We need an unmanned survey boat that measures depth in lakes, rivers and harbours, salt water included, and that one surveyor can carry to the bank and launch alone. Our dealers sell to small survey firms, so it must survive weed, shallows and rough handling, and a dealer must be able to swap a faulty unit. Ready to launch it may weigh 22 kg, plus 5 kg of extra instruments on deck. For the car: 1.4 m long, 550 mm wide, and 400 mm high with aerials and receiver off.

It should work in 200 mm of water, fully loaded. I want 200 N of push in all, at least 4 m/s flat out, three hours of survey at 1.5 m/s, and radio contact to 1.5 km. Supply is 29 V, to suit the dealers' chargers. Sealing is IP67, and a swamped boat must still float. Fingers must not reach anything that spins, and there has to be a stop on the boat itself. It carries the satellite receiver our dealers stock (150 mm across, 885 g, 5/8-11 UNC socket underneath) straight above our 200 kHz transducer (50 mm face, M16 x 1.5 stem), because any offset ends up in the chart.

We'll build 120 a year. Aim for a works cost of €4,500 without the receiver. We're a small metal and plastics workshop: nobody here lays up glass fibre, and no single tool may cost more than about €5,000.

**Design reasoning**

**What the bank and the water ask**

The mass budget is 16.5 kg. Adding up the pieces gives about 18.8 kg, so I use that figure for flotation and strength. With 5 kg of instruments, the boat weighs 23.8 x 9.81 = 234 N, which I round up to 250 N for the handles. Any one handle may have to lift all of it, and the stern may stand on a stone. The drives must give 100 N each if there are two.

**One hull**

Two slim hulls would fit in 550 mm, but they need four shells, two sets of hatches and a strut to hold the transducer on the centreline. One hull, 1,200 long and 471 wide, needs two shells. It takes battery, electronics and transducer on the middle line, so I choose that. The lines put the waterline about 114 mm above the lowest point at the stern. The extra 5 kg, carried aft on the round hatch, adds roughly 26 mm there.

**Two ducted propellers in the quarters**

One open 120 mm propeller would need at least 200^1.5 / √(2 x 1,000 x 0.0113) = 595 W of jet power for 200 N. It also needs a rudder, and hangs unprotected. Two ducts of 77 mm bore round a 42 mm body have 0.00327 m² each. They need 100^1.5 / (2√3.27) = 276 W each, and steer by their difference in thrust, 264 mm apart. I take the ducts.

Each propeller is 75 across with 1 mm tip gap. Its upper tip lies at 90.5 mm, so about 23 mm of water covers it. The pitch of 85 mm at 5,300 rpm gives 7.5 m/s, which leaves slip at 4 m/s. The propellers are of opposite hand, so their torques cancel.

**A motor that runs wet**

A sealed motor needs a shaft seal, which wears and then lets water in. I flood the motor: the stator is potted, water cools it, and two PEEK bushes run in it. The magnet ring sits inside the propeller's hub, so torque goes from ring to hub to propeller, and the 5.9 mm shaft carries none of it. Peak torque is 1.6 N m, or 1.6 x 555 rad/s = 888 W, and 0.8 N m can be held. There is no gearbox.

Thrust ahead presses the stainless hub on the after bush's flange: 100 N on 79 mm² is 1.3 MPa, at about 2.6 m/s. That is hard work for a bush, so I treat it as a wearing part. Its life at 1.3 x 2.6 = 3.4 MPa m/s has still to be worked out.

**From thrust to hull, and from hull to ground**

A 4 mm bracket of 6061 hangs each duct under the tunnel roof. The thrust acts 51 mm below its middle, which gives 5,100 N mm. At the slot, 30 x 4 of metal remains: 5,100 / 80 = 64 MPa, far below the alloy's yield of about 276 MPa. Four M5 screws enter blind holes in an aluminium block inside the hull, so they open no leak. The block is bonded to the skin and butts against the aft bulkhead.

A bent 4 mm grille of 5052 closes each pod. Its sole is plain, so all the water passes sixteen slots 8.5 wide, and the sole serves as a skid. A bar 4 x 4 x 58 collapses at about 8 x 3,090 / 58 = 426 N, above the weight of the loaded boat. At the outlet, vanes and a guard ring leave gaps of about 8 mm.

**Shells without laminate**

Injection tools for a 1.2 m hull are far beyond the tool limit. Vacuum forming needs one simple tool for each shell, so hull, deck and fore hatch are formed in ASA, which stands sunlight; the router trims hull and deck. Forming asks for draft and no undercuts. A cowl round a thruster would undercut the tool, so the pods are separate pieces, printed solid and bonded on. Hull and deck lap by 15 mm over a 1 mm bed of glue, which ten ribs keep even.

Ducts, stator bases, cones and boxes are printed in ASA too; 240 ducts a year don't earn a mould. The prints that must keep water out, and those that live in it, are sealed with epoxy. Most flat pieces are laser cut from ABS or aluminium sheet. Round metal pieces are turned, and the handles are bent from stainless 316 rod.

**Three openings**

The white fore hatch clears the 230 x 140 battery by over 10 mm on each side. Its sponge is squeezed from 6 to 4 mm, and a stiffener keeps most of that squeeze between the screws. The round hatch passes the closed control box, so a dealer can exchange the box without opening it. The box's sockets clear the 222 bore by less than 1 mm when centred, a gap that tolerances must still secure. The stern panel covers both speed controllers. They sit on an aluminium plate whose boss passes through the keel into the water.

The round hatch also carries the 5 kg of instruments. A plain hatch would give them no hold, and open bolt holes would leak once they are off. So four hexagon pillars, 26 high and 100 apart, stand on it with blind M5 holes and their screws on top. Each is screwed on from below over a bonded seal.

Hatch and instruments weigh about 5.8 kg. I assume a knock of five times that with the boat upside down: 5 x 5.8 x 9.81 / 2 = 142 N on each of the two thumb screws. That is 142 / 8.8 = 16 MPa in the M4 thread and 142 / 119 = 1.2 MPa in the ABS round its insert, far below what either stands. With the boat on its side, and the instruments' centre of gravity 100 mm above the pillars, the same knock tips the hatch about its edge: 245 x 129 / 134 / 2 = 118 N each, which is less.

**Current, stop and cables**

Two shafts at 888 W, with an assumed 91% efficiency, draw 67 A at 29 V. That sets a 90 A plug, an 80 A fuse and a 100 A contactor. Stop button and arming loop each break the contactor's coil, which cuts both drives. The drives' supply runs along the starboard side. The controllers plug in high on the aft bulkhead, out of the sump, and the thruster cables plug in on the transom above the water, so a thruster comes off from outside. The nine M8 and M12 connectors on the control box differ in size, pins or coding, so a plug fits only its own socket.

**Position and heading**

The receiver's post and the transducer's well share one vertical axis, 573 mm from the stern. A hand knob releases the post. The compass sits over the port float, over 300 mm from the battery and on the other side from the drives' supply. Two rod antennas, 244 mm apart, separate control from data; the taller ends 776 mm above the lowest point.

**Building and servicing**

Hull and deck are fitted out while both are open, then bonded. Controllers, control box, compass and battery go in later through the hatches, and come out the same way. Thrusters and grilles are screwed on from below. A bung drains the stern, where a probe warns of water.

**Check against the brief**

- Mass, 22 kg: met on the estimate, with 18.8 kg; to be weighed.
- Extra 5 kg: met for flotation on the lines, and for fixing, with four pillars on the round hatch and thumb screws that bear the load by the sum above; trim to be tested.
- Length, 1.4 m: met, 1.24 m over the cable loops. Width, 550 mm: met, 471 mm. Height, 400 mm: met, 340 mm with the receiver's post left standing and 336 mm without it.
- Depth of 200 mm: met afloat on the estimate, about 140 mm loaded and at rest. Whether the sounder reads with only about 100 mm of water under it is to be tested.
- Push of 200 N: to be tested. It is a peak figure; the torque that can be held gives about half the peak thrust. The buyer must be asked whether that will do, or the motors must grow.
- Speed of 4 m/s and radio contact to 1.5 km: to be tested.
- Three hours at 1.5 m/s: to be tested. The battery holds 29 x 30 = 870 Wh, so 290 W is available.
- 29 V: met in use, with 8 x 3.6 = 28.8 V. The pack charges at 8 x 4.2 = 33.6 V, so I must ask what the dealers' chargers give; if they stop at 29 V, the pack must change.
- IP67: to be tested. The sponge gaskets are the doubtful seals at 1 m depth; their squeeze must first be worked out against 10 kPa.
- Floating when swamped: to be tested. There are 9.5 litres of foam, a sealed bow and a sealed control box, whose lift must be summed against the loaded boat's weight under water.
- Fingers: missed. ISO 13857 asks for 80 mm behind slots of 8 to 10 mm, and the blades turn about 60 mm behind the grille's; it asks for 20 mm behind gaps of 6 to 8 mm, and the hub spins 13 mm inside the outlet. The slots must shrink to 8 mm, the outlet's gaps to 6 mm. Stop on board: met.
- Receiver over transducer: met, on one axis.
- Weed, shallows and rough handling: to be tested. Swapping units: met for thrusters and speed controllers, which unplug and come out whole; for the control box, once its tolerances are set.
- Workshop: no lay-up, met; tools of at most €5,000, not costed.
- Works cost: not costed; like the tools, it needs quotes before release. Formed shells, printed thruster pieces and direct drive serve it.

Weak spots that stay open: grit will wear the bushes; stainless steel and aluminium meet in salt water, so the thrusters need rinsing, and insulation or a zinc anode that isn't in the model yet; the battery hatch needs a key for its four captive screws. Carrying and launching alone isn't shown. Both handles stand in the after half while the battery lies forward, so the centre of gravity must be worked out, the deck handle moved if need be, and the balance in the hand must be tried on the first boat.

design.py (build123d, millimetres) builds the pieces and their assembly, and ends with product, the parts list, where each made piece names the folder of its shop programs. Its other words: bodies: what moves as one, the first standing still; joins: how the copies of a body hold; joints: a tree, each at 0 in the pose drawn; cables: drawn only; order: each copy with the way it comes from, and how far; show: about six seconds of the product at work; in_place: wound, tied or threaded where it sits; yearly: how many are made in a year; spec: the ratings, loads, sizes and flows of such a product; drives: what moves each axis; tools: tool points with their payload; balances: it walks, flies, swims or balances. Part 1 of 4:

FILE: design.py
"""Unmanned hydrographic survey boat. X runs forward from the transom, Y to port, Z up from the soles of the weed grilles under the thruster pods."""
import math
from bisect import bisect
from collections import namedtuple
from functools import cache, partial

from build123d import *


def sin(degrees):
    return math.sin(math.radians(degrees))


def cos(degrees):
    return math.cos(math.radians(degrees))


def tan(degrees):
    return math.tan(math.radians(degrees))


UP = (Align.CENTER, Align.CENTER, Align.MIN)
DOWN = (Align.CENTER, Align.CENTER, Align.MAX)
FLIP, ACROSS = Rot(180, 0, 0), Rot(0, 0, -90)
SIDES = (1, -1)  # port, starboard

# Shells
LENGTH = 1200
KEEL_Z = 30  # the pods hang under the keel, so that the ducts lie wholly under water
WALL = 2.5
RIM_DROP = 3  # the hull's rim lies so far under the knuckle
LAP, SEAM_GAP, BOND = 15, 1, 0.15  # the deck's skirt laps the rim over a bed of gap-filling glue; the other bond lines are thin
RIBS_X, RIB_D = (80, 280, 560, 800, 1040), 40  # ribs on the rim centre the deck and keep that bed even
LEAN = tan(1.8)  # draft of skirt and rim
DECK_FOOT, HULL_HEAD = 97, 175  # the lines run on past the seam to these heights, and are trimmed
KNUCKLE_BLEND, KEEL_BLEND, TRANSOM_R = 4, 6, 7
STATIONS = [*range(-10, 591, 20), *range(620, 1071, 30), 1094, 1115, 1135, 1152, 1166, 1177, 1186, 1194, LENGTH]
DECK_LINES = [
    # x, half beam, knuckle z, flank's foot y and z, shoulder y, crown z, shoulder's blend
    (-10, 78, 165, 70, 174, 50, 208, 4),
    (47, 120, 167, 111, 177, 94, 208, 4),
    (112, 168, 168, 159, 178, 142, 208, 4),
    (152, 205, 164, 182, 175, 165, 208, 5),
    (220, 227, 160, 203, 173, 181, 208, 7),
    (290, 234, 156, 209, 170, 180, 208, 12),
    (340, 235, 151, 211, 167, 174, 208, 18),
    (405, 224, 162, 210, 172, 166, 208, 24),
    (515, 220, 160, 207, 171, 159, 208, 28),
    (590, 215, 156, 202, 168, 149, 215, 32),
    (660, 208, 153, 195, 165, 138, 215, 34),
    (830, 180, 143, 167, 155, 117, 200, 34),
    (970, 138, 134, 126, 147, 88, 184, 28),
    (1085, 88, 128, 78, 140, 50, 167, 20),
    (1150, 53, 127, 45, 135, 26, 155, 13),
    (1185, 29, 126, 23, 132, 13, 141, 6),
    (1200, 16, 125, 12, 128, 6, 130, 3)]
HULL_LINES = [
    # x, chine y, deadrise in degrees, chine's blend, keel pad y, rise of the keel; under water
    (-10, 66, 26, 6, 46, 0),
    (47, 100, 26, 14, 58, 0),
    (115, 150, 26, 22, 58, 0),
    (220, 191, 26, 26, 58, 0),
    (380, 198, 26, 26, 58, 0),
    (510, 195, 26, 26, 58, 0),
    (660, 180, 26, 26, 58, 0),
    (790, 156, 26, 26, 58, 0),
    (870, 135, 28, 26, 51, 2),
    (950, 108, 29, 24, 37, 11),
    (1040, 74, 29, 16, 24, 27),
    (1120, 43, 22, 10, 13, 45),
    (1170, 22, 16, 6, 7, 56),
    (1200, 9, 14, 3, 4, 62)]
KNUCKLE_Z, STEM_Z, RIM_IN, BED_IN = 165, 122, WALL + SEAM_GAP, WALL + BOND
DECK_PROFILE = [(-KNUCKLE_Z * LEAN, 0), (LENGTH + STEM_Z * LEAN, 0), (LENGTH - (260 - STEM_Z) * LEAN, 260),
                (260 - KNUCKLE_Z, 260), (0, KNUCKLE_Z)]  # the upper transom leans forward by 45 degrees
HULL_PROFILE = [(RIM_IN - 101 * LEAN, 260), (RIM_IN + 16 * LEAN, 143), (23, 124), (30, -30),
                (LENGTH - RIM_IN - (STEM_Z + 30) * LEAN, -30), (LENGTH - RIM_IN + (260 - STEM_Z) * LEAN, 260)]

# The sickle-shaped flutes of each side, a low one in the shelf and two in the flank: x, y and z of their roots, and the slope of their walls
FLUTES = [[(140, 210, 167, 72), (170, 202, 165, 72), (200, 203, 166, 72), (220, 204, 169, 72), (240, 204, 177, 72)],
          [(210, 216, 178, 84), (240, 193, 178, 84), (280, 171, 191, 70), (310, 157, 199, 58), (340, 148, 205, 52), (380, 146, 216, 52)],
          [(240, 244, 166, 84), (290, 206, 166, 84), (335, 191, 171, 80), (385, 162, 188, 66), (440, 136, 198, 55), (490, 125, 201, 52),
           (520, 122, 206, 52), (550, 122, 230, 52)]]
FLUTE_FLOOR, FLUTE_BLEND, FLUTE_REACH = 4, 5, 70

# Thruster tunnels
ROOF_Z, TUNNEL_Y, TUNNEL_DRAFT, TUNNEL_R = 109, 63, 2, 5
RAMP_X, RAMP, RAMP_R = 200, 32, 40

# Lands on the deck. Outlines: length, width aft, width forward, corner radius. Sides: depth, slope, edge radius
DECK_Z, LAND_Z, MAST_Z = 208, 210, 220
PANEL_X, ROUND_X, MAST_X = 118, 340, 573
FORE_X, FORE_Z, FORE_FALL = 800, 210, 5
EYE_X, EYE_Z, EYE_FALL = 1134, 161, 12
PANEL_AT, ROUND_AT, MAST_AT = Pos(PANEL_X, 0, LAND_Z), Pos(ROUND_X, 0, LAND_Z), Pos(MAST_X, 0, MAST_Z)
FORE_AT = Pos(FORE_X, 0, FORE_Z) * Rot(0, FORE_FALL, 0)
EYE_AT = Pos(EYE_X, 0, EYE_Z) * Rot(0, EYE_FALL, 0)
PANEL_LAND, ROUND_LAND_D, LOW_LAND = (108, 144, 158, 11), 274, (4, 70, 0)
MAST_LAND, MAST_SIDES = (66, 286, 286, 30), (24, 40, 6)
COAMING, COAMING_SIDES = (340, 222, 200, 26), (34, 16, 6)
EYE_LAND, EYE_SIDES = (54, 28, 28, 10), (12, 30, 5)
ROOTS_R = (3, 6, 3)  # where mast land, coaming and eye land meet the deck

# Fasteners; machine screws have a locking patch
PITCH = {3: 0.5, 4: 0.7, 5: 0.8, 6: 1, 8: 1.25, 10: 1.5, 12: 1.5, 16: 1.5}  # M12 and M16 are the fine gland threads
CORE = {3: 2.5, 4: 3.3, 5: 4.2, 6: 5, 8: 6.8, 12: 10.5, 16: 14.5}
CLEAR = {3: 3.4, 4: 4.5, 5: 5.5, 6: 6.6}
SINK = {2.9: 5.6, 3: 6.8, 4: 9}  # countersinks for ISO 7050 and ISO 10642
PILOT = {2.2: 1.7, 2.9: 2.3, 4.2: 3.3}  # for thread-forming screws
INSERT_D, INSERT_L, INSERT_HOLE, INSERT_BOSS = 5.6, 6, 7.5, 12.4  # hole and boss of a heat-set insert M4, whose knurl is 6.3 across
LEAD_IN = 0.4  # chamfer of bores and spigots in metal

# Seals
SEAL_T, SEALED_T = 1.5, 1.2  # flat rubber seals, free and squeezed
SPONGE_T, SPACER_H, LID_SPONGE_T, LID_SPACER_H, SPACER_D = 3, 2, 6, 4, 8  # a cover is screwed down on spacers, and squeezes its sponge by a third
BONDED_T, BONDED_SEALS = 1, {4: (4.5, 5.4, 7), 5: (5.7, 6.8, 9)}  # under screw heads: the lip's bore, the ring's bore and its outside
FITTING_GROOVE, VENT_CORD = 0.8, 1.5  # the depth of a fitting's O-ring groove, in cords; glands, signal sockets and buttons have 1 mm cord

# Connectors that are fitted from behind their wall: the thread's diameter, pitch and length; the flange's width and thickness; the nut's; the plug's diameter, length and grip; the O-ring's cord
Connector = namedtuple("Connector", "d pitch length flange back nut nut_h plug plug_l grip cord")
SIGNAL = Connector(8, 1, 12, 12, 5, 11, 2.8, 10.5, 30, 5.5, 1)  # M8 to IEC 61076-2-104 and -114
SUPPLY = Connector(12, 1, 15, 17, 6, 15, 3, 15, 38, 8, 1.5)  # M12 to IEC 61076-2-101, for the unswitched battery
COAXIAL = Connector(6.35, 25.4 / 36, 11, 11, 5, 8, 1.6, 9, 18, 3.5, 1)  # SMA
HEAVY = Connector(20, 1, 15, 26, 12, 24, 3, 23, 23, 9, 1.5)  # before and behind each speed controller

# The control box's connectors. Each has a coding of its own, so that no plug fits another's socket
# The size, the code's letter, the angles of the outer pins from the key, and the pins in the middle
Coding = namedtuple("Coding", "kind letter angles middle")
CODINGS = {"Coil": Coding(SIGNAL, "A", (90, 180, 270), 0),
           "Supply": Coding(SUPPLY, "A", (45, 135, 225, 315), 0),
           "Pulse": Coding(SIGNAL, "A", (60, 120, 180, 240, 300), 1),
           "Panel": Coding(SUPPLY, "B", (0, 90, 180, 270), 1),
           "Ethernet": Coding(SIGNAL, "D", (45, 135, 225, 315), 0),
           "Sounder": Coding(SIGNAL, "A", (37, 106, 254, 323), 0),
           "GNSS": Coding(SIGNAL, "A", (27, 78, 129, 180, 231, 282, 333), 1),
           "Compass": Coding(SIGNAL, "B", (50, 115, 180, 245, 310), 0),
           "Arming": Coding(SIGNAL, "P", (20, 110, 200, 290), 0)}
AFT_ENTRIES, AFT_PITCH = ("Coil", "Supply", "Pulse", "Panel", "Ethernet"), 22.5  # starboard to port
FORE_ENTRIES, FORE_PITCH = ("Data", "Control", "Sounder", "GNSS", "Compass", "Arming"), 17  # the first two are the antennas'
BOX_ENDS = ((-1, AFT_ENTRIES), (1, FORE_ENTRIES))
MOUTH, PIN_CIRCLE, PIN_D, KEY_W = 0.7, 0.4, 0.08, 0.12  # in thread diameters

# Thrusters. Their own z runs forward from the duct's outlet, their y up
THRUSTER_X, THRUSTER_Y, THRUSTER_Z = 18, 132, 53
PROP_D, PROP_PITCH, BLADES, TIP_GAP = 75, 85, 3, 1
BLADE_Z, BLADE_ROOT_R, BLADE_SECTIONS = 35, 4, [(15, 33, 3.6), (22, 36, 3), (30, 40, 2.2), (38, 33, 1.4)]  # radius, chord before the edges are rounded, thickness
DUCT_D, DUCT_BORE, DUCT_L = 96, PROP_D + 2 * TIP_GAP, 74
BODY_D = 42  # nose cone, stator base, propeller cup and tail cone
VANE_T, VANE_L, TAIL_SEAT_D, TAIL_L, NOSE_L = 2.4, 12, 32, 20, 34
OUTLET_H, OUTLET_T, OUTLET_R = 97, 3.8, 28  # the flange that closes the pod's after end
GUARD_D, GUARD_T, GUARD_L = 63, 2.6, 6  # a ring across the vanes keeps fingers out
PAD_Y, PAD_HOLES = 49, [(x, z) for x in (-8, 8) for z in (28, 52)]
CUP_Z, CUP_END, ROTOR_Z, RING_Z, RING_END, RING_D, RING_BORE = 13, 58, 18, 20, 55, 38, 31.6
ROTOR_T, ROTOR_BOSS_T, ROTOR_LEAD_IN, PROP_SCREW_R, FLUSH_D, PROP_HOLE, CLIP_ROOM = 6, 6.9, 0.3, 10, 4, 5.4, (10, 1)
STATOR_Z, STATOR_L, STATOR_D, STATOR_BORE = 27, 30, 31, 12
TUBE_Z, TUBE_END, TUBE_D, TUBE_PILOT_D, FLANGE_Z, FLANGE_T, FLANGE_D = 26, 75, 11.95, 14, 59, 5, 36
ARMS_Z, ARMS_END, ARMS, ARM_T, FOOT_W, FOOT_R = 60, 72, (45, 135, 225, 315), 4, 8, 42
ARM_SCREW_Z, ARM_SCREW_R, NOSE_SCREW_Z, NOSE_SCREW_R = 65, 45.5, 79, 12
BUSH_BORE, BUSH_D, BUSH_L, BUSH_FLANGE = 6, 8, 6, 12
SHAFT_D, SHAFT_SEAT_D, ROTOR_BORE, SHAFT_Z, SHAFT_END = 5.9, 5.02, 5, 14, 86  # the bushes close to 5.96 as they are pressed in
SHAFT_TIP_D, SHAFT_GROOVE_D, CLIP_T, CLIP_GROOVE_W = 4.96, 4, 0.7, 0.75  # E-clip DIN 6799
COLLAR_Z, COLLAR_D, COLLAR_L, COLLAR_SCREW, COLLAR_GROOVE_W = 76.2, 12, 8, 4, 4.4  # DIN 705 A6; 0.3 of end float
LEAD_D, LEAD_HOLE, LEAD_R, LEAD_BEND, LEAD_OUT_L = 8, 8.4, 12.5, 24, 3
BRACKET_X, BRACKET_L, BRACKET_W, BRACKET_T, ROOF_HOLE = 109, 146, 44, 4, 6
BLOCK_X, BLOCK_SIZE, BLOCK_HOLES, BLOCK_TAP = 154, (58, 46, 12), [(x, y) for x in (-16, 16) for y in (-14, 14)], 7.8
POD_X, POD_END, POD_Y, POD_FOOT, POD_WALL, POD_R, LEDGE_H = 22, 228, 186, 4, 3, 32, 11
GRILLE_X, GRILLE_RISE, GRILLE_L, GRILLE_W, GRILLE_T, GRILLE_R = 110, 36, 143, 122, POD_FOOT, 6
SLOTS_X, SLOTS, SLOT_L, SLOT_W, SLOT_R, BAR_W, CROSSBAR_W = 75, 8, 58, 8.5, 2, 4, 6
GRILLE_Y, GRILLE_HOLES = POD_Y - GRILLE_W / 2, [(x, y) for x in (28, 116) for y in (-55.5, 55.5)]
GRILLE_SETBACK, SOLE_HOLES = GRILLE_R * tan(GRILLE_RISE / 2), [(-81, y) for y in (-56.5, 56.5)]

# Stern panel, handles and the thrusters' sockets
PANEL, PANEL_T, PANEL_OPENING, PANEL_FRAME_T = (102, 138, 152, 8), 3, (72, 110, 120, 8), 6
PANEL_SCREWS = [(x, s * y) for x, y in ((-43.5, 62), (43.5, 68)) for s in SIDES]
BUTTONS, PANEL_VENT, DATA_SOCKET = [(-21, -31), (-21, 31)], (-23, 0), (22, 22)  # the buttons: power, stop
BUTTON_D, VENT_D, SOCKET_D, GLAND_D = 19, 12, 16, 8
SWITCH_L, SOCKET_L, SOCKET_H, LOOP_PLUG_L = 37, 19, 4, 48
HANDLE_X, HANDLE_SPAN, HANDLE_H, HANDLE_D, HANDLE_R, HANDLE_TAP = 492, 96, 35, 8, 12, 10
FERRULE_D, FERRULE_H, FERRULE_FLOOR, FERRULE_BORE = 14, 9, 2, 8.4
HANDLE_PLATE, LOOP_GLAND_Y = (16, 150, 4), 64  # backing plate
TRANSOM_SOCKET_Y, TRANSOM_SOCKET_Z = 64, 192

# Round hatch
ROUND_D, ROUND_T, ROUND_BORE, ROUND_FRAME_T, THUMB_R, SPIGOT_SCREW_R, SPIGOT_SCREWS = 268, 3, 222, 12, 121, 88, 8
ROUND_OPENING, ROUND_LEAD_IN = 224, 1
PILLARS, PILLAR_ACROSS, PILLAR_H, PILLAR_TAPS = [(x, y) for x in (-50, 50) for y in (-50, 50)], 13, 26, (7, 13)  # for further instruments; threads M4 below, M5 on top
SPIGOT_D, SPIGOT_H, SPIGOT_BORE, SPIGOT_T, SPIGOT_RECESS = 221.6, 13, 158, 9, 204
CORD, GROOVE_D, GROOVE_W, GROOVE_Z = 3, 217, 4, 6.5
THUMB_L, THUMB_NECK_D, THUMB_NECK_L, THUMB_CLIP_Z, THUMB_HOLE = 12, 5, 4.8, 3.1, 11  # a clip under the hatch makes each thumb screw captive, and jacks the hatch out

# Fore hatch
LID, LID_SIDES, FORE_OPENING, FORE_FRAME_T = (352, 234, 212, 32), (21, 10, 5), (300, 182, 162, 14), 12
LID_H, LID_WALL, FORE_SEAT_IN, STIFFENER_H = 10, 2.7, 5, 20  # the wall is 3 mm sheet, thinned by forming
LIPS_X, LIP_L, LIP_OUT, LIP_DROP = (-95, 0, 95), 50, 3, 5.5  # finger lips along each side of the skirt
STIFFENER, STIFFENER_OPENING = (292, 174, 154, 18), (268, 149, 131, 6)
LID_SCREWS = [(x, s * y) for x, y in ((-120, 97), (120, 89)) for s in SIDES]
LID_GASKET_W, GASKET_LOBE_D, GASKET_LOBE_R = 6, 16, 2  # the gasket's band, its lobes and the fillets at their roots

# Post, receiver and antennas
MAST_PLATE, MAST_PLATE_T = (58, 278, 278, 26), 6
FOOT_SIZE, FOOT_CORNER, FOOT_SCREWS, FOOT_SINK = (60, 56, 20), 8, [(x, y) for x in (-21, 21) for y in (-19, 19)], 6
FOOT_BORE, FOOT_GLAND_X, FOOT_GLAND_TAP, KNOB_Z, LOOP_SOCKET = 20, 21, 10, 11, (-5, 46)
FOOT_SINK_D, FOOT_CHAMFER = 10, 0.8
POST_D, POST_L, POST_SPIGOT_D, POST_SPIGOT_L, POST_GROOVE_D, POST_GROOVE_W = 25, 85, 19.95, 18, 17, 7
STUD_D, STUD_PITCH, STUD_L = 25.4 * 5 / 8, 25.4 / 11, 15  # 5/8-11 UNC, the surveyor's thread
STUD_RELIEF_D, STUD_RELIEF_W = 12.6, 4
RECEIVER_D, RECEIVER_H, BUMPER_Z, BUMPER_H, RECEIVER_SOCKET, ELBOW_Z, ELBOW_L = 150, 79, 41, 21, (21, -42), 17, 20
KNOB_THREAD, KNOB_L, BASE_THREAD, BASE_HOLE, LEVER_THREAD = 6, 30, 16, 16.5, 5
ANTENNA_Y, ANTENNA_D, ANTENNA_L = 122, 18, (281, 451)  # port, starboard
BASE_D, BASE_FOOT_H, BASE_H, STEM_D, BASE_BORE, BASE_STUD_L = 32, 5, 100, 16, 6, 19
BEAD_D, BEADS = 18, [(30, 36), (52, 70)]
N_PITCH, N_L, N_MOUTH, N_DEPTH, N_CONTACT, N_CONTACT_L, N_PIN = 25.4 / 24, 11, 8.1, 9.15, 3.04, 5.2, 1.65  # N connector to IEC 61169-16, 5/8-24 UNEF
JACK_H, JACK_FLANGE, JACK_THREAD, JACK_STUD_L, JACK_TAP = 15, 3.5, 12, 9, 11.5  # the jack is screwed into the base
LEVER_D, LEVER_L, LEVER_STUD_L, LEVER_TAP = 8, 20, 6, 7

# Bow eye
EYE_D, EYE_SPAN, EYE_BELOW, EYE_LEG, EYE_R, EYE_RAKE, EYE_THREAD, EYE_PLATE = 6, 28, 27, 6, 9, 45, 12, (46, 18, 2)
EYE_BLOCK, EYE_BLOCK_T, EYE_BOND, EYE_PAD_IN, EYE_RELIEF = (76, 96, 44, 8), 16, 0.2, 5, 7
EYE_SLOT = (EYE_D + 0.8, EYE_D + 0.2)  # the plates' slots take up the scatter of the bent eye's span, and lie close at the sides for the weld
EYE_SLANT = (EYE_SPAN - 2 * EYE_R) / sin(EYE_RAKE)

# Inside the hull
BULKHEAD_X, BULKHEAD_T, BULKHEAD_WINDOW = (183, 1020), 3, (104, 86, 110)  # window: width, height, middle z
RAIL_X, RAIL_END, RAIL_Y, RAIL_T, RAIL_Z, RAIL_PILOT_L = 190, 920, 44, 12, 62, 13
RAIL_RISE_X, RAIL_RISE, LIMBERS_X = 790, 14, (440, 620)
SHELF_SIZE, SHELF_WINDOW, SHELF_SCREW_X, TRAY_SCREWS_X = (104, 138, 4), (76, 68), 25, (730, 840)
SHELF_Z, SHELF_SCREWS_X = RAIL_Z + SHELF_SIZE[2], (ROUND_X - SHELF_SCREW_X, ROUND_X + SHELF_SCREW_X)
HEAT_X, HEAT_SIZE, HEAT_BOSS, HEAT_R, HEAT_TAP = PANEL_X, (84, 102, 14), (56, 74), 8, 7.2  # under the stern panel
HEAT_SEAT, HEAT_SCREWS = WALL + SEALED_T, [(x, y) for x in (-35, 0, 35) for y in (-44, 0, 44) if x or y]
SHOE_X, SHOE_L, SHOE_T, KEEL_HOLE = -11, 138, 3, 4
THINNEST = 1.5  # the least skin that forming may leave between the tunnels
HEAT_NOSE = SHOE_T - (WALL - THINNEST)  # the boss stands so far under the keel; on the thinnest skin it comes flush with the shoe
ESC_X, ESC_SIZE, ESC_HOLES, ESC_END, EAR_T = 18, (62, 34, 18), 74, 22, 3
FEED_D, FEED_Z, FEED_Y, FEED_SOCKETS_Y = 9, 178, -104, (-28, -62)  # the drives' supply runs over the starboard floats to the top of the aft bulkhead
SPLICE_X, SPLICE_SIZE = 300, (40, 26, 14)
DRAIN_Z, DRAIN_D, DRAIN_L, DRAIN_H, DRAIN_BORE, BUNG_D, BUNG_L, BUNG_HEAD = 48, 16, 10, 4, 8.5, 10, 8, (18, 8)
PROBE_X, PROBE_Y, PROBE_SIZE, PROBE_PIN_Z, PROBE_CLIP = 56, 36, (16, 20, 8), 2, (100, 80)
XT90 = (8, 19, 20, 5)  # the battery's plug: the tongue's thickness and width, the body's length, half the pitch of the poles
WELL_D, WELL_BORE, WELL_DEPTH, WELL_H, WELL_FLANGE_D, WELL_FLANGE_T, SOUNDER_D = 58, 50.4, 31, 36, 74, 4, 50
WELL_OPENING, WELL_HOLE, SOUNDER_H = WELL_D + 1, 16.5, 56
BATTERY_X, BATTERY_SIZE, TRAY_TAB_W, TRAY_T, TRAY_H, PAD_T = 820, (230, 140, 95), 60, 2.5, 22, 6
TRAY_L, TRAY_W = (size + 2 + 2 * TRAY_T for size in BATTERY_SIZE[:2])
TRAY_FLOOR_L, BATTERY_Z = TRAY_L - 4 * TRAY_T, RAIL_Z + TRAY_T + PAD_T
STRAPS_X, STRAP_W, STRAP_T, BATTERY_SOCKET = (760, 880), 25, 1.5, (52, 82.5)
POWER_X, POWER_SIZE, POWER_WALL, POWER_SCREWS = 665, (62, 162, 65), 2.4, [(24.5, y) for y in (-74.5, 74.5)]  # under the fore hatch
FUSE_AT, SHUNT_AT, CONTACTOR_AT, POWER_HOLES = (16, 29), (-7, 39), (-7, -39), 66
BRANCH_AT, BRANCH_SIZE, BRANCH_HOLES = (21, -39), (14, 26, 34), 37  # the fuses of the two thin wires that leave the contactor's studs
STUD_SPAN, STUD_FOOT, STUD_H, STUD_NUT, CONTACTOR_SPAN, CONTACTOR_H = 36, 14, 12, 8, 20, 40  # the switchgear's M5 terminals
(FUSE_IN, FUSE_OUT), (SHUNT_IN, SHUNT_OUT), (LIVE, SWITCHED) = ([(POWER_X + x, y + s * span / 2) for s in SIDES] for (x, y), span in (
    (FUSE_AT, STUD_SPAN), (SHUNT_AT, STUD_SPAN), (CONTACTOR_AT, CONTACTOR_SPAN)))
MAIN_D, MAIN_Z, THIN_D, THIN_Z, SUPPLY_Y = 6, 117, 4, 123, -8  # the leads enter the power box above the waterline
BOX_X, BOX_SIZE, BOX_WALL, BOX_R, BOX_LID_T = ROUND_X, (180, 130, 64), 3, 8, 3  # it lifts out through the round hatch
MOUNT_D, MOUNT_H, MOUNTS, MOUNT_SEAT = 15, 15, [(x, y) for x in (-44, 44) for y in (-61, 61)], 4.6
NICHE_W = 9  # the walls step in round the mounts' screws, which thus stand outside the sealed room
BOX_Z, BOX_SCREWS = SHELF_Z + MOUNT_H, [(x, y) for x in (-83.5, 83.5) for y in (-58.5, 58.5)]
BOX_GASKET_OPENING, ENTRY_Z, BOSS_Z = (158, 104), 46, 10
ENTRY_Y = {name: (k - (len(row) - 1) / 2) * pitch for row, pitch in ((AFT_ENTRIES, AFT_PITCH), (FORE_ENTRIES, FORE_PITCH)) for k, name in enumerate(row)}
BOARD_X, BOARD_SIZE, BOARD_HOLES = -39, (80, 104, 1.6), [(x, y) for x in (-20, 20) for y in (-47, 47)]
PLUG_ROWS_X, PLUG_H = (-31, 33), 6  # the board's two rows of sockets
MODULE_X, MODULES_Y, MODULE_SIZE, MODULE_HOLES = 42, (-34, 0, 34), (65, 30, 1.6), [(-29, -11.5), (29, 11.5)]
COMPASS_X, COMPASS_Y, COMPASS_SIZE, COMPASS_HOLES = 386, 130, (30, 30, 14), 44  # over the port float, far from battery, motors and the drives' supply
COMPASS_PAD, PAD_SCREW_SPAN, PAD_PILOT_L, TONGUE_T, TONGUE_END, TONGUE_HOLE = (36, 30, 8), 24, 10, 8, 29, 3
FOAM_X, FOAM_Y, FOAM_L, FOAM_TOP = 368, 82, 400, 170
DEADRISE, KEEL_PAD_Y = HULL_LINES[4][2::2]
FOAM_SECTION = [*((y, KEEL_Z + (y - KEEL_PAD_Y) * tan(DEADRISE) + BED_IN / cos(DEADRISE)) for y in (FOAM_Y, 134)),
                (158, 96), (182, 135), (158, FOAM_TOP), (FOAM_Y, FOAM_TOP)]
QUARTER_FOAM, QUARTER_FOAM_Z = (176, 100, 58), 143
BOW_FOAM_SECTION, BOW_FOAM_W = [(0, 72), (80, 98), (80, 138), (0, 138)], 90
POWER_CLIPS_X, FEED_CLIPS_X, COMPASS_CLIP, CLIP_WALL = (450, 520), (385, 450), (455, 100), 1.5
POWER_CLIP_ROOM, LEAD_CLIP_ROOM = (25, 10.5), (5, 5.5)

# Places
THRUSTERS = [Location(Plane((THRUSTER_X, s * THRUSTER_Y, THRUSTER_Z), x_dir=(0, 1, 0), z_dir=(1, 0, 0))) for s in SIDES]
MOTORS = [THRUSTERS[0] * Rot(0, 0, 180), THRUSTERS[1]]  # each lead leaves inboard
SOLES = [Pos(GRILLE_X, s * GRILLE_Y, POD_FOOT) for s in SIDES]
GRILLES = [sole * Rot(0, -GRILLE_RISE, 0) for sole in SOLES]
SCREEN_SINKS, SOLE_SINKS = ([Rot(0, -rise, 0) * Pos(x, y, -GRILLE_T) * FLIP for x, y in holes] for rise, holes in ((GRILLE_RISE, GRILLE_HOLES), (0, SOLE_HOLES)))
TRANSOM_SOCKETS = [Pos(TRANSOM_SOCKET_Z - KNUCKLE_Z, s * TRANSOM_SOCKET_Y, TRANSOM_SOCKET_Z) * Rot(0, -45, 0) for s in SIDES]
HEAT_AT, WELL_AT, POWER_AT = Pos(HEAT_X, 0, KEEL_Z), Pos(MAST_X, 0, KEEL_Z), Pos(POWER_X, 0, RAIL_Z)
CONTROLLERS = [HEAT_AT * Pos(s * ESC_X, 0, HEAT_SIZE[2]) * ACROSS for s in SIDES]
ROOF_HOLES = [(BLOCK_X + x, s * THRUSTER_Y + y) for s in SIDES for x, y in BLOCK_HOLES]
PANEL_TOP = PANEL_AT * Pos(0, 0, SPACER_H + PANEL_T)
HANDLES = [PANEL_TOP, Pos(HANDLE_X, 0, DECK_Z)]
VENTS = [PANEL_TOP * Pos(PANEL_VENT), ROUND_AT * Pos(0, 0, ROUND_T)]
LID_AT = FORE_AT * Pos(0, 0, LID_SPACER_H + LID_WALL)
FOOT_TOP = MAST_AT * Pos(0, 0, FOOT_SIZE[2])
RECEIVER_AT = FOOT_TOP * Pos(0, 0, POST_L)
BASES = [MAST_AT * Pos(0, s * ANTENNA_Y, SEALED_T) for s in SIDES]
LEVER_AT = Pos(-(BASE_D + STEM_D) / 4, 0, BASE_FOOT_H + (BASE_D - STEM_D) / 4) * Rot(0, -45, 0)
BOX_AT = Pos(BOX_X, 0, BOX_Z)
BOARD_AT = BOX_AT * Pos(BOARD_X, 0, BOSS_Z)
MODULES = [BOX_AT * Pos(MODULE_X, y, BOSS_Z) for y in MODULES_Y]  # radio, sounder, computer
ENTRIES = {name: Pos(end * (BOX_SIZE[0] / 2 - BOX_WALL), ENTRY_Y[name], ENTRY_Z) * Rot(0, end * 90, 0) for end, row in BOX_ENDS for name in row}
ENTRY_KINDS = {name: CODINGS[name].kind if name in CODINGS else COAXIAL for name in ENTRIES}
FEED_SOCKETS = [Pos(BULKHEAD_X[0] + BULKHEAD_T, y, FEED_Z) * Rot(0, -90, 0) for y in FEED_SOCKETS_Y]
SPLICE_AT = Pos(SPLICE_X, FEED_Y, QUARTER_FOAM_Z + QUARTER_FOAM[2] / 2)
(TRANSOM_X, TRANSOM_Z), (HEEL_X, HEEL_Z) = HULL_PROFILE[2:4]
TRANSOM_RAKE = math.degrees(math.atan2(HEEL_X - TRANSOM_X, TRANSOM_Z - HEEL_Z))
DRAIN_AT = Pos(TRANSOM_X + (TRANSOM_Z - DRAIN_Z) * tan(TRANSOM_RAKE), 0, DRAIN_Z) * Rot(0, -90 - TRANSOM_RAKE, 0)
PROBE_AT = Pos(PROBE_X, PROBE_Y, KEEL_Z + WALL)
TUNNEL_WALL = Pos(0, TUNNEL_Y, ROOF_Z) * Rot(90 - TUNNEL_DRAFT, 0, 0) * Pos(0, -ROOF_Z, WALL)  # the port one, from inside
LEAD_CLIPS = [Pos(*COMPASS_CLIP, FOAM_TOP) * ACROSS, TUNNEL_WALL * Pos(PROBE_CLIP)]
BATTERY_PLUG_AT = Pos(BATTERY_X - BATTERY_SIZE[0] / 2, BATTERY_SOCKET[0], BATTERY_Z + BATTERY_SOCKET[1]) * Rot(0, -90, 0)
COMPASS_AT = Pos(COMPASS_X, COMPASS_Y, FOAM_TOP + TONGUE_T)
TONGUE_SCREWS = [(s * PAD_SCREW_SPAN / 2, FOAM_Y - COMPASS_PAD[2] / 2 - COMPASS_Y) for s in SIDES]
MAST_HOLES = [*((x, y, 5) for x, y in FOOT_SCREWS), (*LOOP_SOCKET, SOCKET_D)]  # x, y, thread
DECK_HOLES = [  # where each is drilled, and its diameter; those under O-rings fit closely
    *((PANEL_AT * Pos(spot), 5) for spot in PANEL_SCREWS), *((ROUND_AT * Pos(s * THUMB_R, 0), THUMB_HOLE) for s in SIDES),
    *((HANDLES[1] * Pos(0, s * HANDLE_SPAN / 2), 5) for s in SIDES), (HANDLES[1] * Pos(0, LOOP_GLAND_Y), GLAND_D + 0.2),
    *((MAST_AT * Pos(spot), CLEAR[5]) for spot in FOOT_SCREWS), *((MAST_AT * Pos(0, s * ANTENNA_Y), BASE_HOLE) for s in SIDES),
    (MAST_AT * Pos(LOOP_SOCKET), SOCKET_D), (MAST_AT * Pos(FOOT_GLAND_X, 0), CORE[8]),
    *((FORE_AT * Pos(spot), CLEAR[4]) for spot in LID_SCREWS), *((EYE_AT * Pos(s * EYE_SPAN / 2, 0), CLEAR[EYE_D]) for s in SIDES),
    *((place, HEAVY.d) for place in TRANSOM_SOCKETS)]


# ---------------------------------------------------------------- the skin

def fair(rows, x):
    """The other columns of a table of offsets at x, on curves through its rows that never overshoot them."""
    k = min(max(bisect([r[0] for r in rows], x) - 1, 0), len(rows) - 2)
    rates = [[(v - u) / (b[0] - a[0]) for u, v in zip(a, b)] for a, b in zip(rows, rows[1:])]
    slopes = [rates[0], *([2 * p * q / (p + q) if p * q > 0 else 0 for p, q in zip(a, b)] for a, b in zip(rates, rates[1:])), rates[-1]]
    h = rows[k + 1][0] - rows[k][0]
    t = (x - rows[k][0]) / h
    return [(1 + 2 * t) * (1 - t) ** 2 * a + t * (1 - t) ** 2 * h * p + t * t * (3 - 2 * t) * b + t * t * (t - 1) * h * q
            for a, b, p, q in zip(rows[k], rows[k + 1], slopes[k], slopes[k + 1])][1:]


def seam_z(x):
    return fair(DECK_LINES, x)[1] - RIM_DROP


def deck_corners(x):
    """The deck's section, port to starboard: y, z and the length of the blend at each corner."""
    beam, knuckle, foot_y, foot_z, shoulder_y, crown, blend = fair(DECK_LINES, x)
    port = [(beam + (knuckle - DECK_FOOT) * LEAN, DECK_FOOT, 0), (beam, knuckle, KNUCKLE_BLEND), (foot_y, foot_z, KNUCKLE_BLEND), (shoulder_y, crown, blend)]
    return port + [(-y, z, b) for y, z, b in port[::-1]]


def rim_y(x):
    """The hull's half beam at the seam."""
    aft, beam, fore = (fair(DECK_LINES, x + step)[0] for step in (-2, 0, 2))
    return beam + RIM_DROP * LEAN - RIM_IN * math.hypot(1, (fore - aft) / 4)


def hull_corners(x):
    """The hull's section, starboard to port. Its upright rim lies inside the deck's skirt."""
    chine_y, deadrise, blend, pad_y, rise = fair(HULL_LINES, x)
    rim, keel = rim_y(x), KEEL_Z + rise
    port = [(rim + (HULL_HEAD - seam_z(x)) * LEAN, HULL_HEAD, 0),
            (rim - (LAP + KNUCKLE_BLEND) * LEAN, seam_z(x) - LAP - KNUCKLE_BLEND, KNUCKLE_BLEND),
            (chine_y, keel + (chine_y - pad_y) * tan(deadrise), blend), (pad_y, keel, KEEL_BLEND)]
    return [(-y, z, b) for y, z, b in port] + port[::-1]


def flute_corners(rows, x):
    """The section of what a flute takes out of the port flank: a steep inboard wall and a flat floor."""
    y, z, wall = fair(rows, x)
    return [(y - FLUTE_REACH * cos(wall), z + FLUTE_REACH * sin(wall), 0), (y, z, FLUTE_BLEND),
            (y + FLUTE_REACH * cos(FLUTE_FLOOR), z + FLUTE_REACH * sin(FLUTE_FLOOR), 0)]


def section(corners, x, inset):
    """The blended outline through corners(x), moved inward by inset square to the lofted surface."""
    aft, here, fore = ([Vector(x, y, z) for y, z, _ in corners(x + step)] for step in (-2, 0, 2))
    normals = [Vector(1, 0, 0).cross(b - a).normalized() for a, b in zip(here, here[1:])]
    points, blends = [], []
    for k, (_, _, blend) in enumerate(corners(x)):
        m, n = normals[max(k - 1, 0)], normals[min(k, len(normals) - 1)]
        half = (m + n).normalized()
        p, q, middle = (inset * math.hypot(1, v.dot(fore[k] - aft[k]) / 4) for v in (m, n, half))
        points.append(here[k] + (m + n) * ((p + q) / 2 / (1 + m.dot(n))) + (m - n) * ((p - q) / 2 / max(1 - m.dot(n), 0.02)))
        blends.append(max(blend - ((p + q) / m.dot(half) - 2 * middle) / (round(m.cross(half).X, 6) or 1), 0.5))
    edges, last = [Edge.make_line(points[-1], points[0])], points[0]
    for a, b, c, blend in zip(points, points[1:], points[2:], blends[1:]):
        start, end = (b + (v - b).normalized() * min(blend, 0.47 * (v - b).length) for v in (a, c))
        edges += [Edge.make_line(last, start), Edge.make_bezier(start, b, end)]
        last = end
    return Wire([*edges, Edge.make_line(last, points[-1])])


def lofted(corners, stations, inset):
    return Solid.make_loft([section(corners, x, inset) for x in stations])


def stations(inset):
    """Where the shells' sections stand; the last lies just past the stem."""
    return [x + (3 - inset) * x / LENGTH for x in STATIONS]


def beyond_seam(drop, z):
    """What is trimmed off a shell: all that lies between the seam, lowered by drop, and the height z."""
    seam = [(x, seam_z(x) - drop) for x in range(-10, LENGTH + 11, 5)]
    with BuildPart() as waste:
        with BuildSketch(Plane.XZ):
            with BuildLine():
                Spline(*seam)
                Polyline(seam[-1], (seam[-1][0], z), (seam[0][0], z), seam[0])
            make_face()
        extrude(amount=LENGTH / 4, both=True)
    return waste.part


def side_profile(points, radius, inset):
    """A side view with round corners, drawn right across the boat."""
    with BuildPart() as profile:
        with BuildSketch(Plane.XZ) as view:
            Polygon(*points, align=None)
            fillet(view.vertices(), radius)
            if inset:
                offset(amount=-inset)
        extrude(amount=LENGTH / 4, both=True)
    return profile.part


def trapezium(length, aft, fore, radius, grow=0):
    """A panel's or hatch's outline about its middle, narrower at one end."""
    with BuildSketch() as outline:
        x, a, f = length / 2 + grow, aft / 2 + grow, fore / 2 + grow
        Polygon((-x, -a), (x, -f), (x, f), (-x, a), align=None)
        fillet(outline.vertices(), radius + grow)
    return outline.sketch


def disc(d, grow=0):
    with BuildSketch() as outline:
        Circle(d / 2 + grow)
    return outline.sketch


def land(outline, depth, slope, edge, inset):
    """A raised flat with its top at z = 0: outline(grow) is its rim, and its sides spread downward by slope."""
    grow = inset * (tan(slope) - 1 / cos(slope))
    top, bottom = outline(grow), outline(grow + depth * tan(slope))
    with BuildPart() as pad:
        loft([Pos(0, 0, -inset) * top, Pos(0, 0, -inset - depth) * bottom], ruled=True)
        if edge:
            fillet(pad.edges().group_by(Axis.Z)[-1], edge - inset)
    return pad.part


@cache
def deck_body(inset):
    """The deck as one solid, inset from its outer skin."""
    crown, transom = lofted(deck_corners, stations(inset), inset), side_profile(DECK_PROFILE, TRANSOM_R, inset)
    lands = [place * land(partial(*outline), *form, inset) for place, outline, form in (
        (PANEL_AT, (trapezium, *PANEL_LAND), LOW_LAND), (ROUND_AT, (disc, ROUND_LAND_D), LOW_LAND), (MAST_AT, (trapezium, *MAST_LAND), MAST_SIDES),
        (FORE_AT, (trapezium, *COAMING), COAMING_SIDES), (EYE_AT, (trapezium, *EYE_LAND), EYE_SIDES))]
    flutes = [lofted(partial(flute_corners, rows), range(rows[0][0], rows[-1][0] + 1, 10), -inset) for rows in FLUTES]
    with BuildPart() as deck:
        add(crown)
        add(transom, mode=Mode.INTERSECT)
        for pad, root in zip(lands[2:], ROOTS_R):  # the high ones are blended into the deck
            add(pad)
            fillet(deck.edges(Select.NEW), root + inset)
        for pad in lands[:2]:
            add(pad)
        for flute in flutes:
            add([flute, flute.mirror(Plane.XZ)], mode=Mode.SUBTRACT)
    return deck.part


@cache
def rebate(inset):
    """What the port thruster's tunnel takes out of the hull's quarter: a flat roof, an inboard wall and an intake ramp."""
    with BuildPart() as room:
        with BuildSketch(Plane.XZ) as view:
            Polygon((-40, -30), (RAMP_X + (ROOF_Z + 30) / tan(RAMP), -30), (RAMP_X, ROOF_Z), (-40, ROOF_Z), align=None)
            fillet(view.vertices().group_by(Axis.Y)[-1].sort_by(Axis.X)[-1], RAMP_R)
            if inset:
                offset(amount=inset, kind=Kind.INTERSECTION)
        extrude(amount=-LENGTH / 4)
        wall = Plane((0, TUNNEL_Y, ROOF_Z), z_dir=(0, cos(TUNNEL_DRAFT), -sin(TUNNEL_DRAFT))).offset(-inset)
        split(bisect_by=wall)
        fillet([e for e in room.faces().sort_by(Axis.Y)[0].edges() if e.center().Z > 0 and e.center().X > 0], TUNNEL_R + inset)
    return room.part


@cache
def plain_hull(inset):
    lines, transom = lofted(hull_corners, stations(RIM_IN + inset), inset), side_profile(HULL_PROFILE, TRANSOM_R, inset)
    with BuildPart() as hull:
        add(lines)
        add(transom, mode=Mode.INTERSECT)
        fillet([e for e in hull.edges() if e.center().X < 40 and abs(e.center().Y) > 30], TUNNEL_R - inset)  # the transom's corners
    return hull.part


def rim_rib(x, inset):
    """An upright rib on the port rim, whose top meets the deck's flaring skirt as the seam closes."""
    d, height = RIB_D - 2 * inset, HULL_HEAD - 1 - seam_z(x)
    outward = Vector(rim_y(x - 2) - rim_y(x + 2), 4).normalized()
    with BuildPart() as rib:
        revolve(half_section((0, -LAP), (d - 4, -LAP), (d - LAP * LEAN, -LAP / 2), (d + 2 * height * LEAN, height), (0, height)), Axis.Z)
    return Pos(Vector(x, rim_y(x), seam_z(x)) - outward * (RIB_D / 2 - SEAM_GAP)) * Rot(0, 0, -90) * rib.part


@cache
def hull_body(inset):
    """The hull as one solid, inset from its outer skin."""
    plain, tunnel, ribs = plain_hull(inset), rebate(inset), [rim_rib(x, inset) for x in RIBS_X]
    with BuildPart() as hull:
        add(plain)
        add(ribs + [rib.mirror(Plane.XZ) for rib in ribs])
        add([tunnel, tunnel.mirror(Plane.XZ)], mode=Mode.SUBTRACT)
        fillet(hull.edges(Select.NEW), TUNNEL_R - inset)  # the tunnels' lips
    return hull.part


# ---------------------------------------------------------------- features that many pieces share

def half_section(*points):
    """The half section of a round piece about Z, from diameters and heights."""
    with BuildSketch(Plane.XZ) as half:
        Polygon(*[(d / 2, z) for d, z in points], align=None)
    return half.sketch


def drill_depth(d, thread):
    return thread + 2 * PITCH[d]


def tapped_hole(d, thread):
    """A blind tapped hole under z = 0, with its tap drill running on."""
    with BuildPart() as hole:
        Cylinder(d / 2, thread, align=DOWN)
        Cylinder(CORE[d] / 2, drill_depth(d, thread), align=DOWN)
    return hole.part


def fore_opening():
    """The fore hatch's opening, seen from above."""
    return Pos(FORE_X, 0) * trapezium(*FORE_OPENING)


def heat_opening():
    with BuildSketch() as opening:
        RectangleRounded(HEAT_BOSS[0] + 1, HEAT_BOSS[1] + 1, HEAT_R + 0.5)
    return opening.sketch


# ---------------------------------------------------------------- hull and structure

def make_hull():
    with BuildPart() as hull:
        add(hull_body(0))
        add(beyond_seam(0, 250), mode=Mode.SUBTRACT)
        add(hull_body(WALL), mode=Mode.SUBTRACT)
        extrude(HEAT_AT * heat_opening(), amount=2 * WALL, both=True, mode=Mode.SUBTRACT)
        with Locations(HEAT_AT), Locations(*HEAT_SCREWS):
            Cylinder(KEEL_HOLE / 2, 4 * WALL, mode=Mode.SUBTRACT)
        with Locations(WELL_AT):  # transducer well
            Cylinder(WELL_OPENING / 2, 4 * WALL, mode=Mode.SUBTRACT)
        with Locations(*[(x, y, ROOF_Z) for x, y in ROOF_HOLES]):
            Cylinder(ROOF_HOLE / 2, 4 * WALL, mode=Mode.SUBTRACT)
        with Locations(DRAIN_AT):
            Cylinder(DRAIN_D / 2, 4 * WALL, mode=Mode.SUBTRACT)
    return hull.part


def make_deck():
    holes = [place * Solid.make_cylinder(d / 2, 4 * WALL, Plane.XY.offset(-2 * WALL)) for place, d in DECK_HOLES]
    with BuildPart() as deck:
        add(deck_body(0))
        add(beyond_seam(LAP, 0), mode=Mode.SUBTRACT)
        add(deck_body(WALL), mode=Mode.SUBTRACT)
        with BuildSketch(Plane.XY.offset(HULL_HEAD)):
            with Locations((PANEL_X, 0)):
                add(trapezium(*PANEL_OPENING))
            with Locations((ROUND_X, 0)):
                Circle(ROUND_OPENING / 2)
            add(fore_opening())
        extrude(amount=60, mode=Mode.SUBTRACT)
        add(holes, mode=Mode.SUBTRACT)
    return deck.part


def tunnel_section(inset):
    """A pod's section, open below, with its outboard shoulder rounded."""
    with BuildSketch(Plane.YZ.offset(POD_X + inset)) as arch:
        with Locations((TUNNEL_Y + 1 + inset, -POD_FOOT)):
            Rectangle(POD_Y - TUNNEL_Y - 1 - 2 * inset, ROOF_Z + POD_FOOT - inset, align=Align.MIN)
        fillet(arch.vertices().group_by(Axis.Y)[-1].sort_by(Axis.X)[-1], POD_R - inset)
    return arch.sketch


@cache
def make_port_pod():
    # The cowl round a thruster would undercut the hull's tool, so it is a piece of its own
    above_grille = side_profile([(0, POD_FOOT), (GRILLE_X, POD_FOOT), (GRILLE_X + 200 * cos(GRILLE_RISE), POD_FOOT + 200 * sin(GRILLE_RISE)), (0, 200)], GRILLE_R, 0)
    with BuildPart() as quarter:
        add(plain_hull(0))
        with Locations((POD_X, POD_Y - POD_R + POD_WALL, 0)):
            Box(POD_END - POD_X, 100, 2 * ROOF_Z, align=Align.MIN, mode=Mode.INTERSECT)
    with BuildPart() as waterway:
        extrude(tunnel_section(POD_WALL), amount=POD_END)
        add(Pos(-0.5, -TUNNEL_R) * rebate(-POD_WALL), mode=Mode.INTERSECT)
    with BuildPart() as pod:
        extrude(tunnel_section(0), amount=POD_END - POD_X)
        add(quarter.part)
        add(waterway.part, mode=Mode.SUBTRACT)
        with BuildSketch(Plane.YZ.offset(POD_X)):  # outlet, and the lead's notch beside it
            with Locations((THRUSTER_Y, 0)):
                SlotCenterToCenter(2 * THRUSTER_Z, DUCT_D - 4, rotation=90)
            with Locations((THRUSTER_Y - LEAD_R - LEAD_BEND, THRUSTER_Z)):
                SlotCenterToCenter(2 * LEAD_BEND, LEAD_HOLE)
        extrude(amount=POD_WALL, mode=Mode.SUBTRACT)
        for side in SIDES:  # ledges for the grille's screws
            with BuildSketch(GRILLES[0]):
                Polygon(*[(x, side * (GRILLE_W / 2 - y)) for x, y in ((2, 2), (GRILLE_L - 8, 2), (GRILLE_L - 8, 10), (22, 10))][::-side], align=None)
            extrude(amount=LEDGE_H)
        with Locations(SOLES[0]), Locations(*SOLE_HOLES):
            Box(9, 6.4, LEDGE_H, align=UP)
        add(Pos(-0.5, 0.5) * rebate(0), mode=Mode.INTERSECT)
        add(above_grille, mode=Mode.INTERSECT)
        for face, spots in ((GRILLES[0], GRILLE_HOLES), (SOLES[0], SOLE_HOLES)):
            with Locations(face), Locations(*spots):
                Cylinder(PILOT[2.9] / 2, 19, mode=Mode.SUBTRACT)
        with Locations(*[(x, y, ROOF_Z) for x, y in ROOF_HOLES[:4]]):
            Cylinder(ROOF_HOLE / 2, 4 * POD_WALL, mode=Mode.SUBTRACT)
    return pod.part


def make_starboard_pod():
    with BuildPart() as pod:
        mirror(make_port_pod(), about=Plane.XZ)
    return pod.part


def bulkhead_outline(x, bed=BED_IN):
    """The room inside hull and deck at both faces of a bulkhead, less the bond line. Its upper half reaches over the hull's rim to the deck."""
    halves = []
    for corners, inset, keep in ((hull_corners, bed, Align.MAX), (deck_corners, BED_IN, Align.MIN)):
        aft, fore = (Plane.YZ.offset(at).to_local_coords(Face(section(corners, at, inset))) for at in (x, x + BULKHEAD_T))
        with BuildSketch() as half:
            with Locations((0, seam_z(x) + BOND)):
                Rectangle(LENGTH, LENGTH, align=(Align.CENTER, keep))
            add(aft, mode=Mode.INTERSECT)
            add(fore, mode=Mode.INTERSECT)
        halves.append(half.sketch)
    return halves

def make_aft_bulkhead():
    width, height, z = BULKHEAD_WINDOW
    flute = [Plane.YZ.offset(x).to_local_coords(Face(section(partial(flute_corners, FLUTES[0]), x, -BED_IN))) for x in (BULKHEAD_X[0], BULKHEAD_X[0] + BULKHEAD_T)]
    with BuildPart() as bulkhead:
        with BuildSketch() as outline:
            add(bulkhead_outline(BULKHEAD_X[0]))
            for face in flute:
                add([face, face.rotate(Axis.Y, 180)], mode=Mode.SUBTRACT)
            y, top = TUNNEL_Y - BED_IN - BOND, ROOF_Z + BED_IN
            for side in SIDES:  # over the tunnels
                Polygon(*[(side * a, b) for a, b in ((y - top * tan(TUNNEL_DRAFT), 0), (300, 0), (300, top), (y, top))][::side], align=None, mode=Mode.SUBTRACT)
            for floor in (KEEL_Z + BED_IN, top):  # limber holes in the outer corners
                with Locations((0, floor)), GridLocations(2 * max(v.X for v in outline.vertices() if abs(v.Y - floor) < 1), 0, 2, 1):
                    Circle(8, mode=Mode.SUBTRACT)
            with Locations((0, z)):
                RectangleRounded(width, height, 16, mode=Mode.SUBTRACT)
            with Locations(*[(y, FEED_Z) for y in FEED_SOCKETS_Y]):
                Circle(HEAVY.d / 2 + 0.1, mode=Mode.SUBTRACT)
        extrude(amount=BULKHEAD_T)
    return bulkhead.part


def make_fore_bulkhead():
    """It seals the bow. Once the deck is on, a fillet of glue is run all round it through the fore hatch."""
    with BuildPart() as bulkhead:
        with BuildSketch():
            add(bulkhead_outline(BULKHEAD_X[1], WALL + BOND / 3))  # its forward edge seats in the tapering bow, and glue fills the wedge behind
        extrude(amount=BULKHEAD_T)
    return bulkhead.part


def make_compass_pad():
    """Bonded to the port float's side, flush with its top."""
    with BuildPart() as pad:
        with BuildSketch():
            RectangleRounded(*COMPASS_PAD[:2], 2, align=(Align.CENTER, Align.MAX))
        extrude(amount=COMPASS_PAD[2])
        with Locations(*[Pos(x, 0, COMPASS_PAD[2] / 2) * Rot(-90, 0, 0) for x, _ in TONGUE_SCREWS]):
            Hole(PILOT[2.9] / 2, PAD_PILOT_L)
    return pad.part


def make_compass_tongue():
    """It carries the compass out under the side deck, and is screwed down within reach of the round hatch."""
    with BuildPart() as tongue:
        with BuildSketch():
            with Locations((0, TONGUE_END)):
                RectangleRounded(COMPASS_PAD[0], TONGUE_END - TONGUE_SCREWS[0][1] + 6, 4, align=(Align.CENTER, Align.MAX))
        extrude(amount=TONGUE_T)
        with GridLocations(0, COMPASS_HOLES, 1, 2):
            Hole(PILOT[2.9] / 2)
        with Locations(*TONGUE_SCREWS):
            Hole(TONGUE_HOLE / 2)
    return tongue.part


def rail_outline():
    floor = KEEL_Z + WALL + 0.1
    with BuildSketch() as outline:
        Polygon((RAIL_X, floor), (RAIL_RISE_X, floor), (RAIL_END, floor + RAIL_RISE), (RAIL_END, RAIL_Z), (RAIL_X, RAIL_Z), align=None)
        with Locations(*[(x, RAIL_Z) for x in STRAPS_X]):
            Rectangle(STRAP_W + 4, 6, mode=Mode.SUBTRACT)
        with Locations(*[(x, floor) for x in LIMBERS_X]):
            Circle(10, mode=Mode.SUBTRACT)
    return outline.sketch


def make_floor_rail():
    with BuildPart() as rail:
        extrude(rail_outline(), amount=RAIL_T)
        with Locations(*[Pos(x, RAIL_Z, RAIL_T / 2) * Rot(-90, 0, 0) for x in SHELF_SCREWS_X + TRAY_SCREWS_X]):
            Hole(PILOT[4.2] / 2, RAIL_PILOT_L)
    return rail.part


def make_side_float():
    with BuildPart() as foam:
        with BuildSketch(Plane.YZ):
            Polygon(*FOAM_SECTION, align=None)
        extrude(amount=FOAM_L / 2, both=True)
    return foam.part


def make_quarter_float():
    with BuildPart() as foam:
        Box(*QUARTER_FOAM)
    return foam.part


def make_bow_float():
    with BuildPart() as foam:
        with BuildSketch():
            Polygon(*BOW_FOAM_SECTION, align=None)
        extrude(amount=BOW_FOAM_W / 2, both=True)
    return foam.part


def make_heat_plate():
    """Its boss passes clear through skin and shoe into the water, so that the screws squeeze the gasket on a skin of any thickness. All its holes are blind."""
    length, width, height = HEAT_SIZE
    hole = tapped_hole(3, HEAT_TAP)
    with BuildPart() as plate:
        with BuildSketch(Plane.XY.offset(-HEAT_NOSE)):
            RectangleRounded(*HEAT_BOSS, HEAT_R)
        extrude(amount=HEAT_NOSE + HEAT_SEAT)
        chamfer(plate.faces().sort_by(Axis.Z)[0].edges(), LEAD_IN)
        with BuildSketch(Plane.XY.offset(HEAT_SEAT)):
            RectangleRounded(length, width, HEAT_R)
        extrude(amount=height - HEAT_SEAT)
        with Locations((0, 0, height)), GridLocations(2 * ESC_X, ESC_HOLES, 2, 2):
            add(hole, mode=Mode.SUBTRACT)
        with Locations(*[Pos(x, y, HEAT_SEAT) * FLIP for x, y in HEAT_SCREWS]):
            add(hole, mode=Mode.SUBTRACT)
    return plate.part


def make_heat_gasket():
    with BuildSketch() as outline:
        RectangleRounded(*HEAT_SIZE[:2], HEAT_R)
    return frame(outline.sketch, heat_opening(), SEAL_T, HEAT_SCREWS, CLEAR[3])


def make_keel_shoe():
    """It clamps the skin against the heat plate's gasket, and doubles the keel between the tunnels, where forming leaves it thinnest."""
    with BuildPart() as shoe:
        with BuildSketch():
            with Locations((SHOE_X, 0)):
                RectangleRounded(SHOE_L, HEAT_SIZE[1], HEAT_R)
            add(heat_opening(), mode=Mode.SUBTRACT)
        extrude(amount=SHOE_T)
        with Locations((0, 0, SHOE_T)), Locations(*HEAT_SCREWS):
            CounterSinkHole(CLEAR[3] / 2, SINK[3] / 2, counter_sink_angle=90)
    return shoe.part


def make_backing_block():
    """It passes the thrust to the aft bulkhead. Its holes are blind, so that the thruster's screws let no water in."""
    hole = tapped_hole(5, BLOCK_TAP)
    with BuildPart() as block:
        with BuildSketch():
            RectangleRounded(*BLOCK_SIZE[:2], 5)
        extrude(amount=-BLOCK_SIZE[2])
        with Locations(*BLOCK_HOLES):
            add(hole, mode=Mode.SUBTRACT)
    return block.part


def make_transducer_well():
    rim = WALL + WELL_FLANGE_T
    with BuildPart() as well:
        revolve(half_section((WELL_BORE + 1, 0), (WELL_D, 0), (WELL_D, WALL), (WELL_FLANGE_D, WALL), (WELL_FLANGE_D, rim), (WELL_D, rim), (WELL_D, WELL_H - 1),
                             (WELL_D - 2, WELL_H), (WELL_HOLE, WELL_H), (WELL_HOLE, WELL_DEPTH), (WELL_BORE, WELL_DEPTH), (WELL_BORE, 0.5)), Axis.Z)
    return well.part


def make_shelf():
    with BuildPart() as shelf:
        with BuildSketch():
            RectangleRounded(*SHELF_SIZE[:2], 8)
            RectangleRounded(*SHELF_WINDOW, 12, mode=Mode.SUBTRACT)
        extrude(amount=SHELF_SIZE[2])
        with GridLocations(2 * SHELF_SCREW_X, 2 * RAIL_Y, 2, 2):
            Hole(5 / 2)
        with Locations(*MOUNTS):
            Hole(CLEAR[4] / 2)
    return shelf.part


def tray_cutouts():
    with BuildSketch() as cutouts:
        with GridLocations(90, 0, 2, 1):
            RectangleRounded(70, 60, 12)
        with Locations(*[(x - BATTERY_X, s * RAIL_Y) for x in TRAY_SCREWS_X for s in SIDES]):
            Circle(2.5)
    return cutouts.sketch


def make_battery_tray():
    """Its sides and end tabs hold the battery against knocks; the straps hold it down."""
    with BuildPart() as tray:
        for plane, span, length in ((Plane.YZ, TRAY_W, TRAY_FLOOR_L), (Plane.XZ, TRAY_L, TRAY_TAB_W)):
            with BuildSketch(plane) as channel:
                Rectangle(span, TRAY_H, align=(Align.CENTER, Align.MIN))
                with Locations((0, TRAY_T)):
                    Rectangle(span - 2 * TRAY_T, TRAY_H, align=(Align.CENTER, Align.MIN), mode=Mode.SUBTRACT)
                fillet(channel.vertices().group_by(Axis.Y)[1], TRAY_T)
                fillet(channel.vertices().group_by(Axis.Y)[0], 2 * TRAY_T)
            extrude(amount=length / 2, both=True)
        extrude(tray_cutouts(), amount=TRAY_T, mode=Mode.SUBTRACT)
    return tray.part


def make_battery_pad():
    with BuildPart() as pad:
        with BuildSketch():
            RectangleRounded(TRAY_FLOOR_L, 24, 4)
            with Locations(*[(x - BATTERY_X, 0) for x in TRAY_SCREWS_X]):  # round the screws' heads
                Circle(5, mode=Mode.SUBTRACT)
        extrude(amount=PAD_T)
    return pad.part


# ---------------------------------------------------------------- power box and control box

def box_room(size, wall, screws):
    with BuildSketch() as room:
        RectangleRounded(size[0] - 2 * wall, size[1] - 2 * wall, BOX_R - wall)
        with Locations(*screws):
            RectangleRounded(INSERT_BOSS, INSERT_BOSS, 1, mode=Mode.SUBTRACT)
    return room.sketch


def box_cover(size, screws, hole_d):
    with BuildSketch() as cover:
        RectangleRounded(*size[:2], BOX_R)
        with Locations(*screws):
            Circle(hole_d / 2, mode=Mode.SUBTRACT)
    return cover.sketch


def make_power_box():
    """A tub that keeps bilge water and tools off the live studs. The leads are laid into notches of its rim."""
    length, width, height = POWER_SIZE
    notches = [*((y, MAIN_Z, MAIN_D) for _, y in (FUSE_IN, SHUNT_IN, SHUNT_OUT, SWITCHED)), *((y, THIN_Z, THIN_D) for y in (SUPPLY_Y, CONTACTOR_AT[1]))]
    with BuildPart() as box:
        with BuildSketch():
            RectangleRounded(length, width, BOX_R)
        extrude(amount=height)
        extrude(Pos(0, 0, POWER_WALL) * box_room(POWER_SIZE, POWER_WALL, POWER_SCREWS), amount=height, mode=Mode.SUBTRACT)
        with Locations((0, 0, BOSS_Z)):
            with Locations(FUSE_AT, SHUNT_AT, CONTACTOR_AT), GridLocations(0, POWER_HOLES, 1, 2):
                Cylinder(7, BOSS_Z, align=DOWN)
                Hole(INSERT_D / 2, INSERT_HOLE)
            with Locations(BRANCH_AT), GridLocations(0, BRANCH_HOLES, 1, 2):
                Cylinder(3.5, BOSS_Z, align=DOWN)
                Hole(PILOT[2.9] / 2, INSERT_HOLE)
        with Locations((0, 0, height)), Locations(*POWER_SCREWS):
            Hole(INSERT_D / 2, INSERT_HOLE)
        with BuildSketch(Plane.YZ.offset(-length / 2)):
            for y, z, d in notches:
                SlotCenterPoint((y, height), (y, z - RAIL_Z), d + 0.4)
        extrude(amount=POWER_WALL, mode=Mode.SUBTRACT)
    return box.part


def make_power_lid():
    with BuildPart() as lid:
        extrude(box_cover(POWER_SIZE, POWER_SCREWS, CLEAR[4]), amount=BOX_LID_T)
    return lid.part


def niches(width):
    with BuildSketch() as slots:
        for x, y in MOUNTS:
            SlotCenterPoint((x, y + math.copysign(width, y)), (x, y), width)
    return slots.sketch
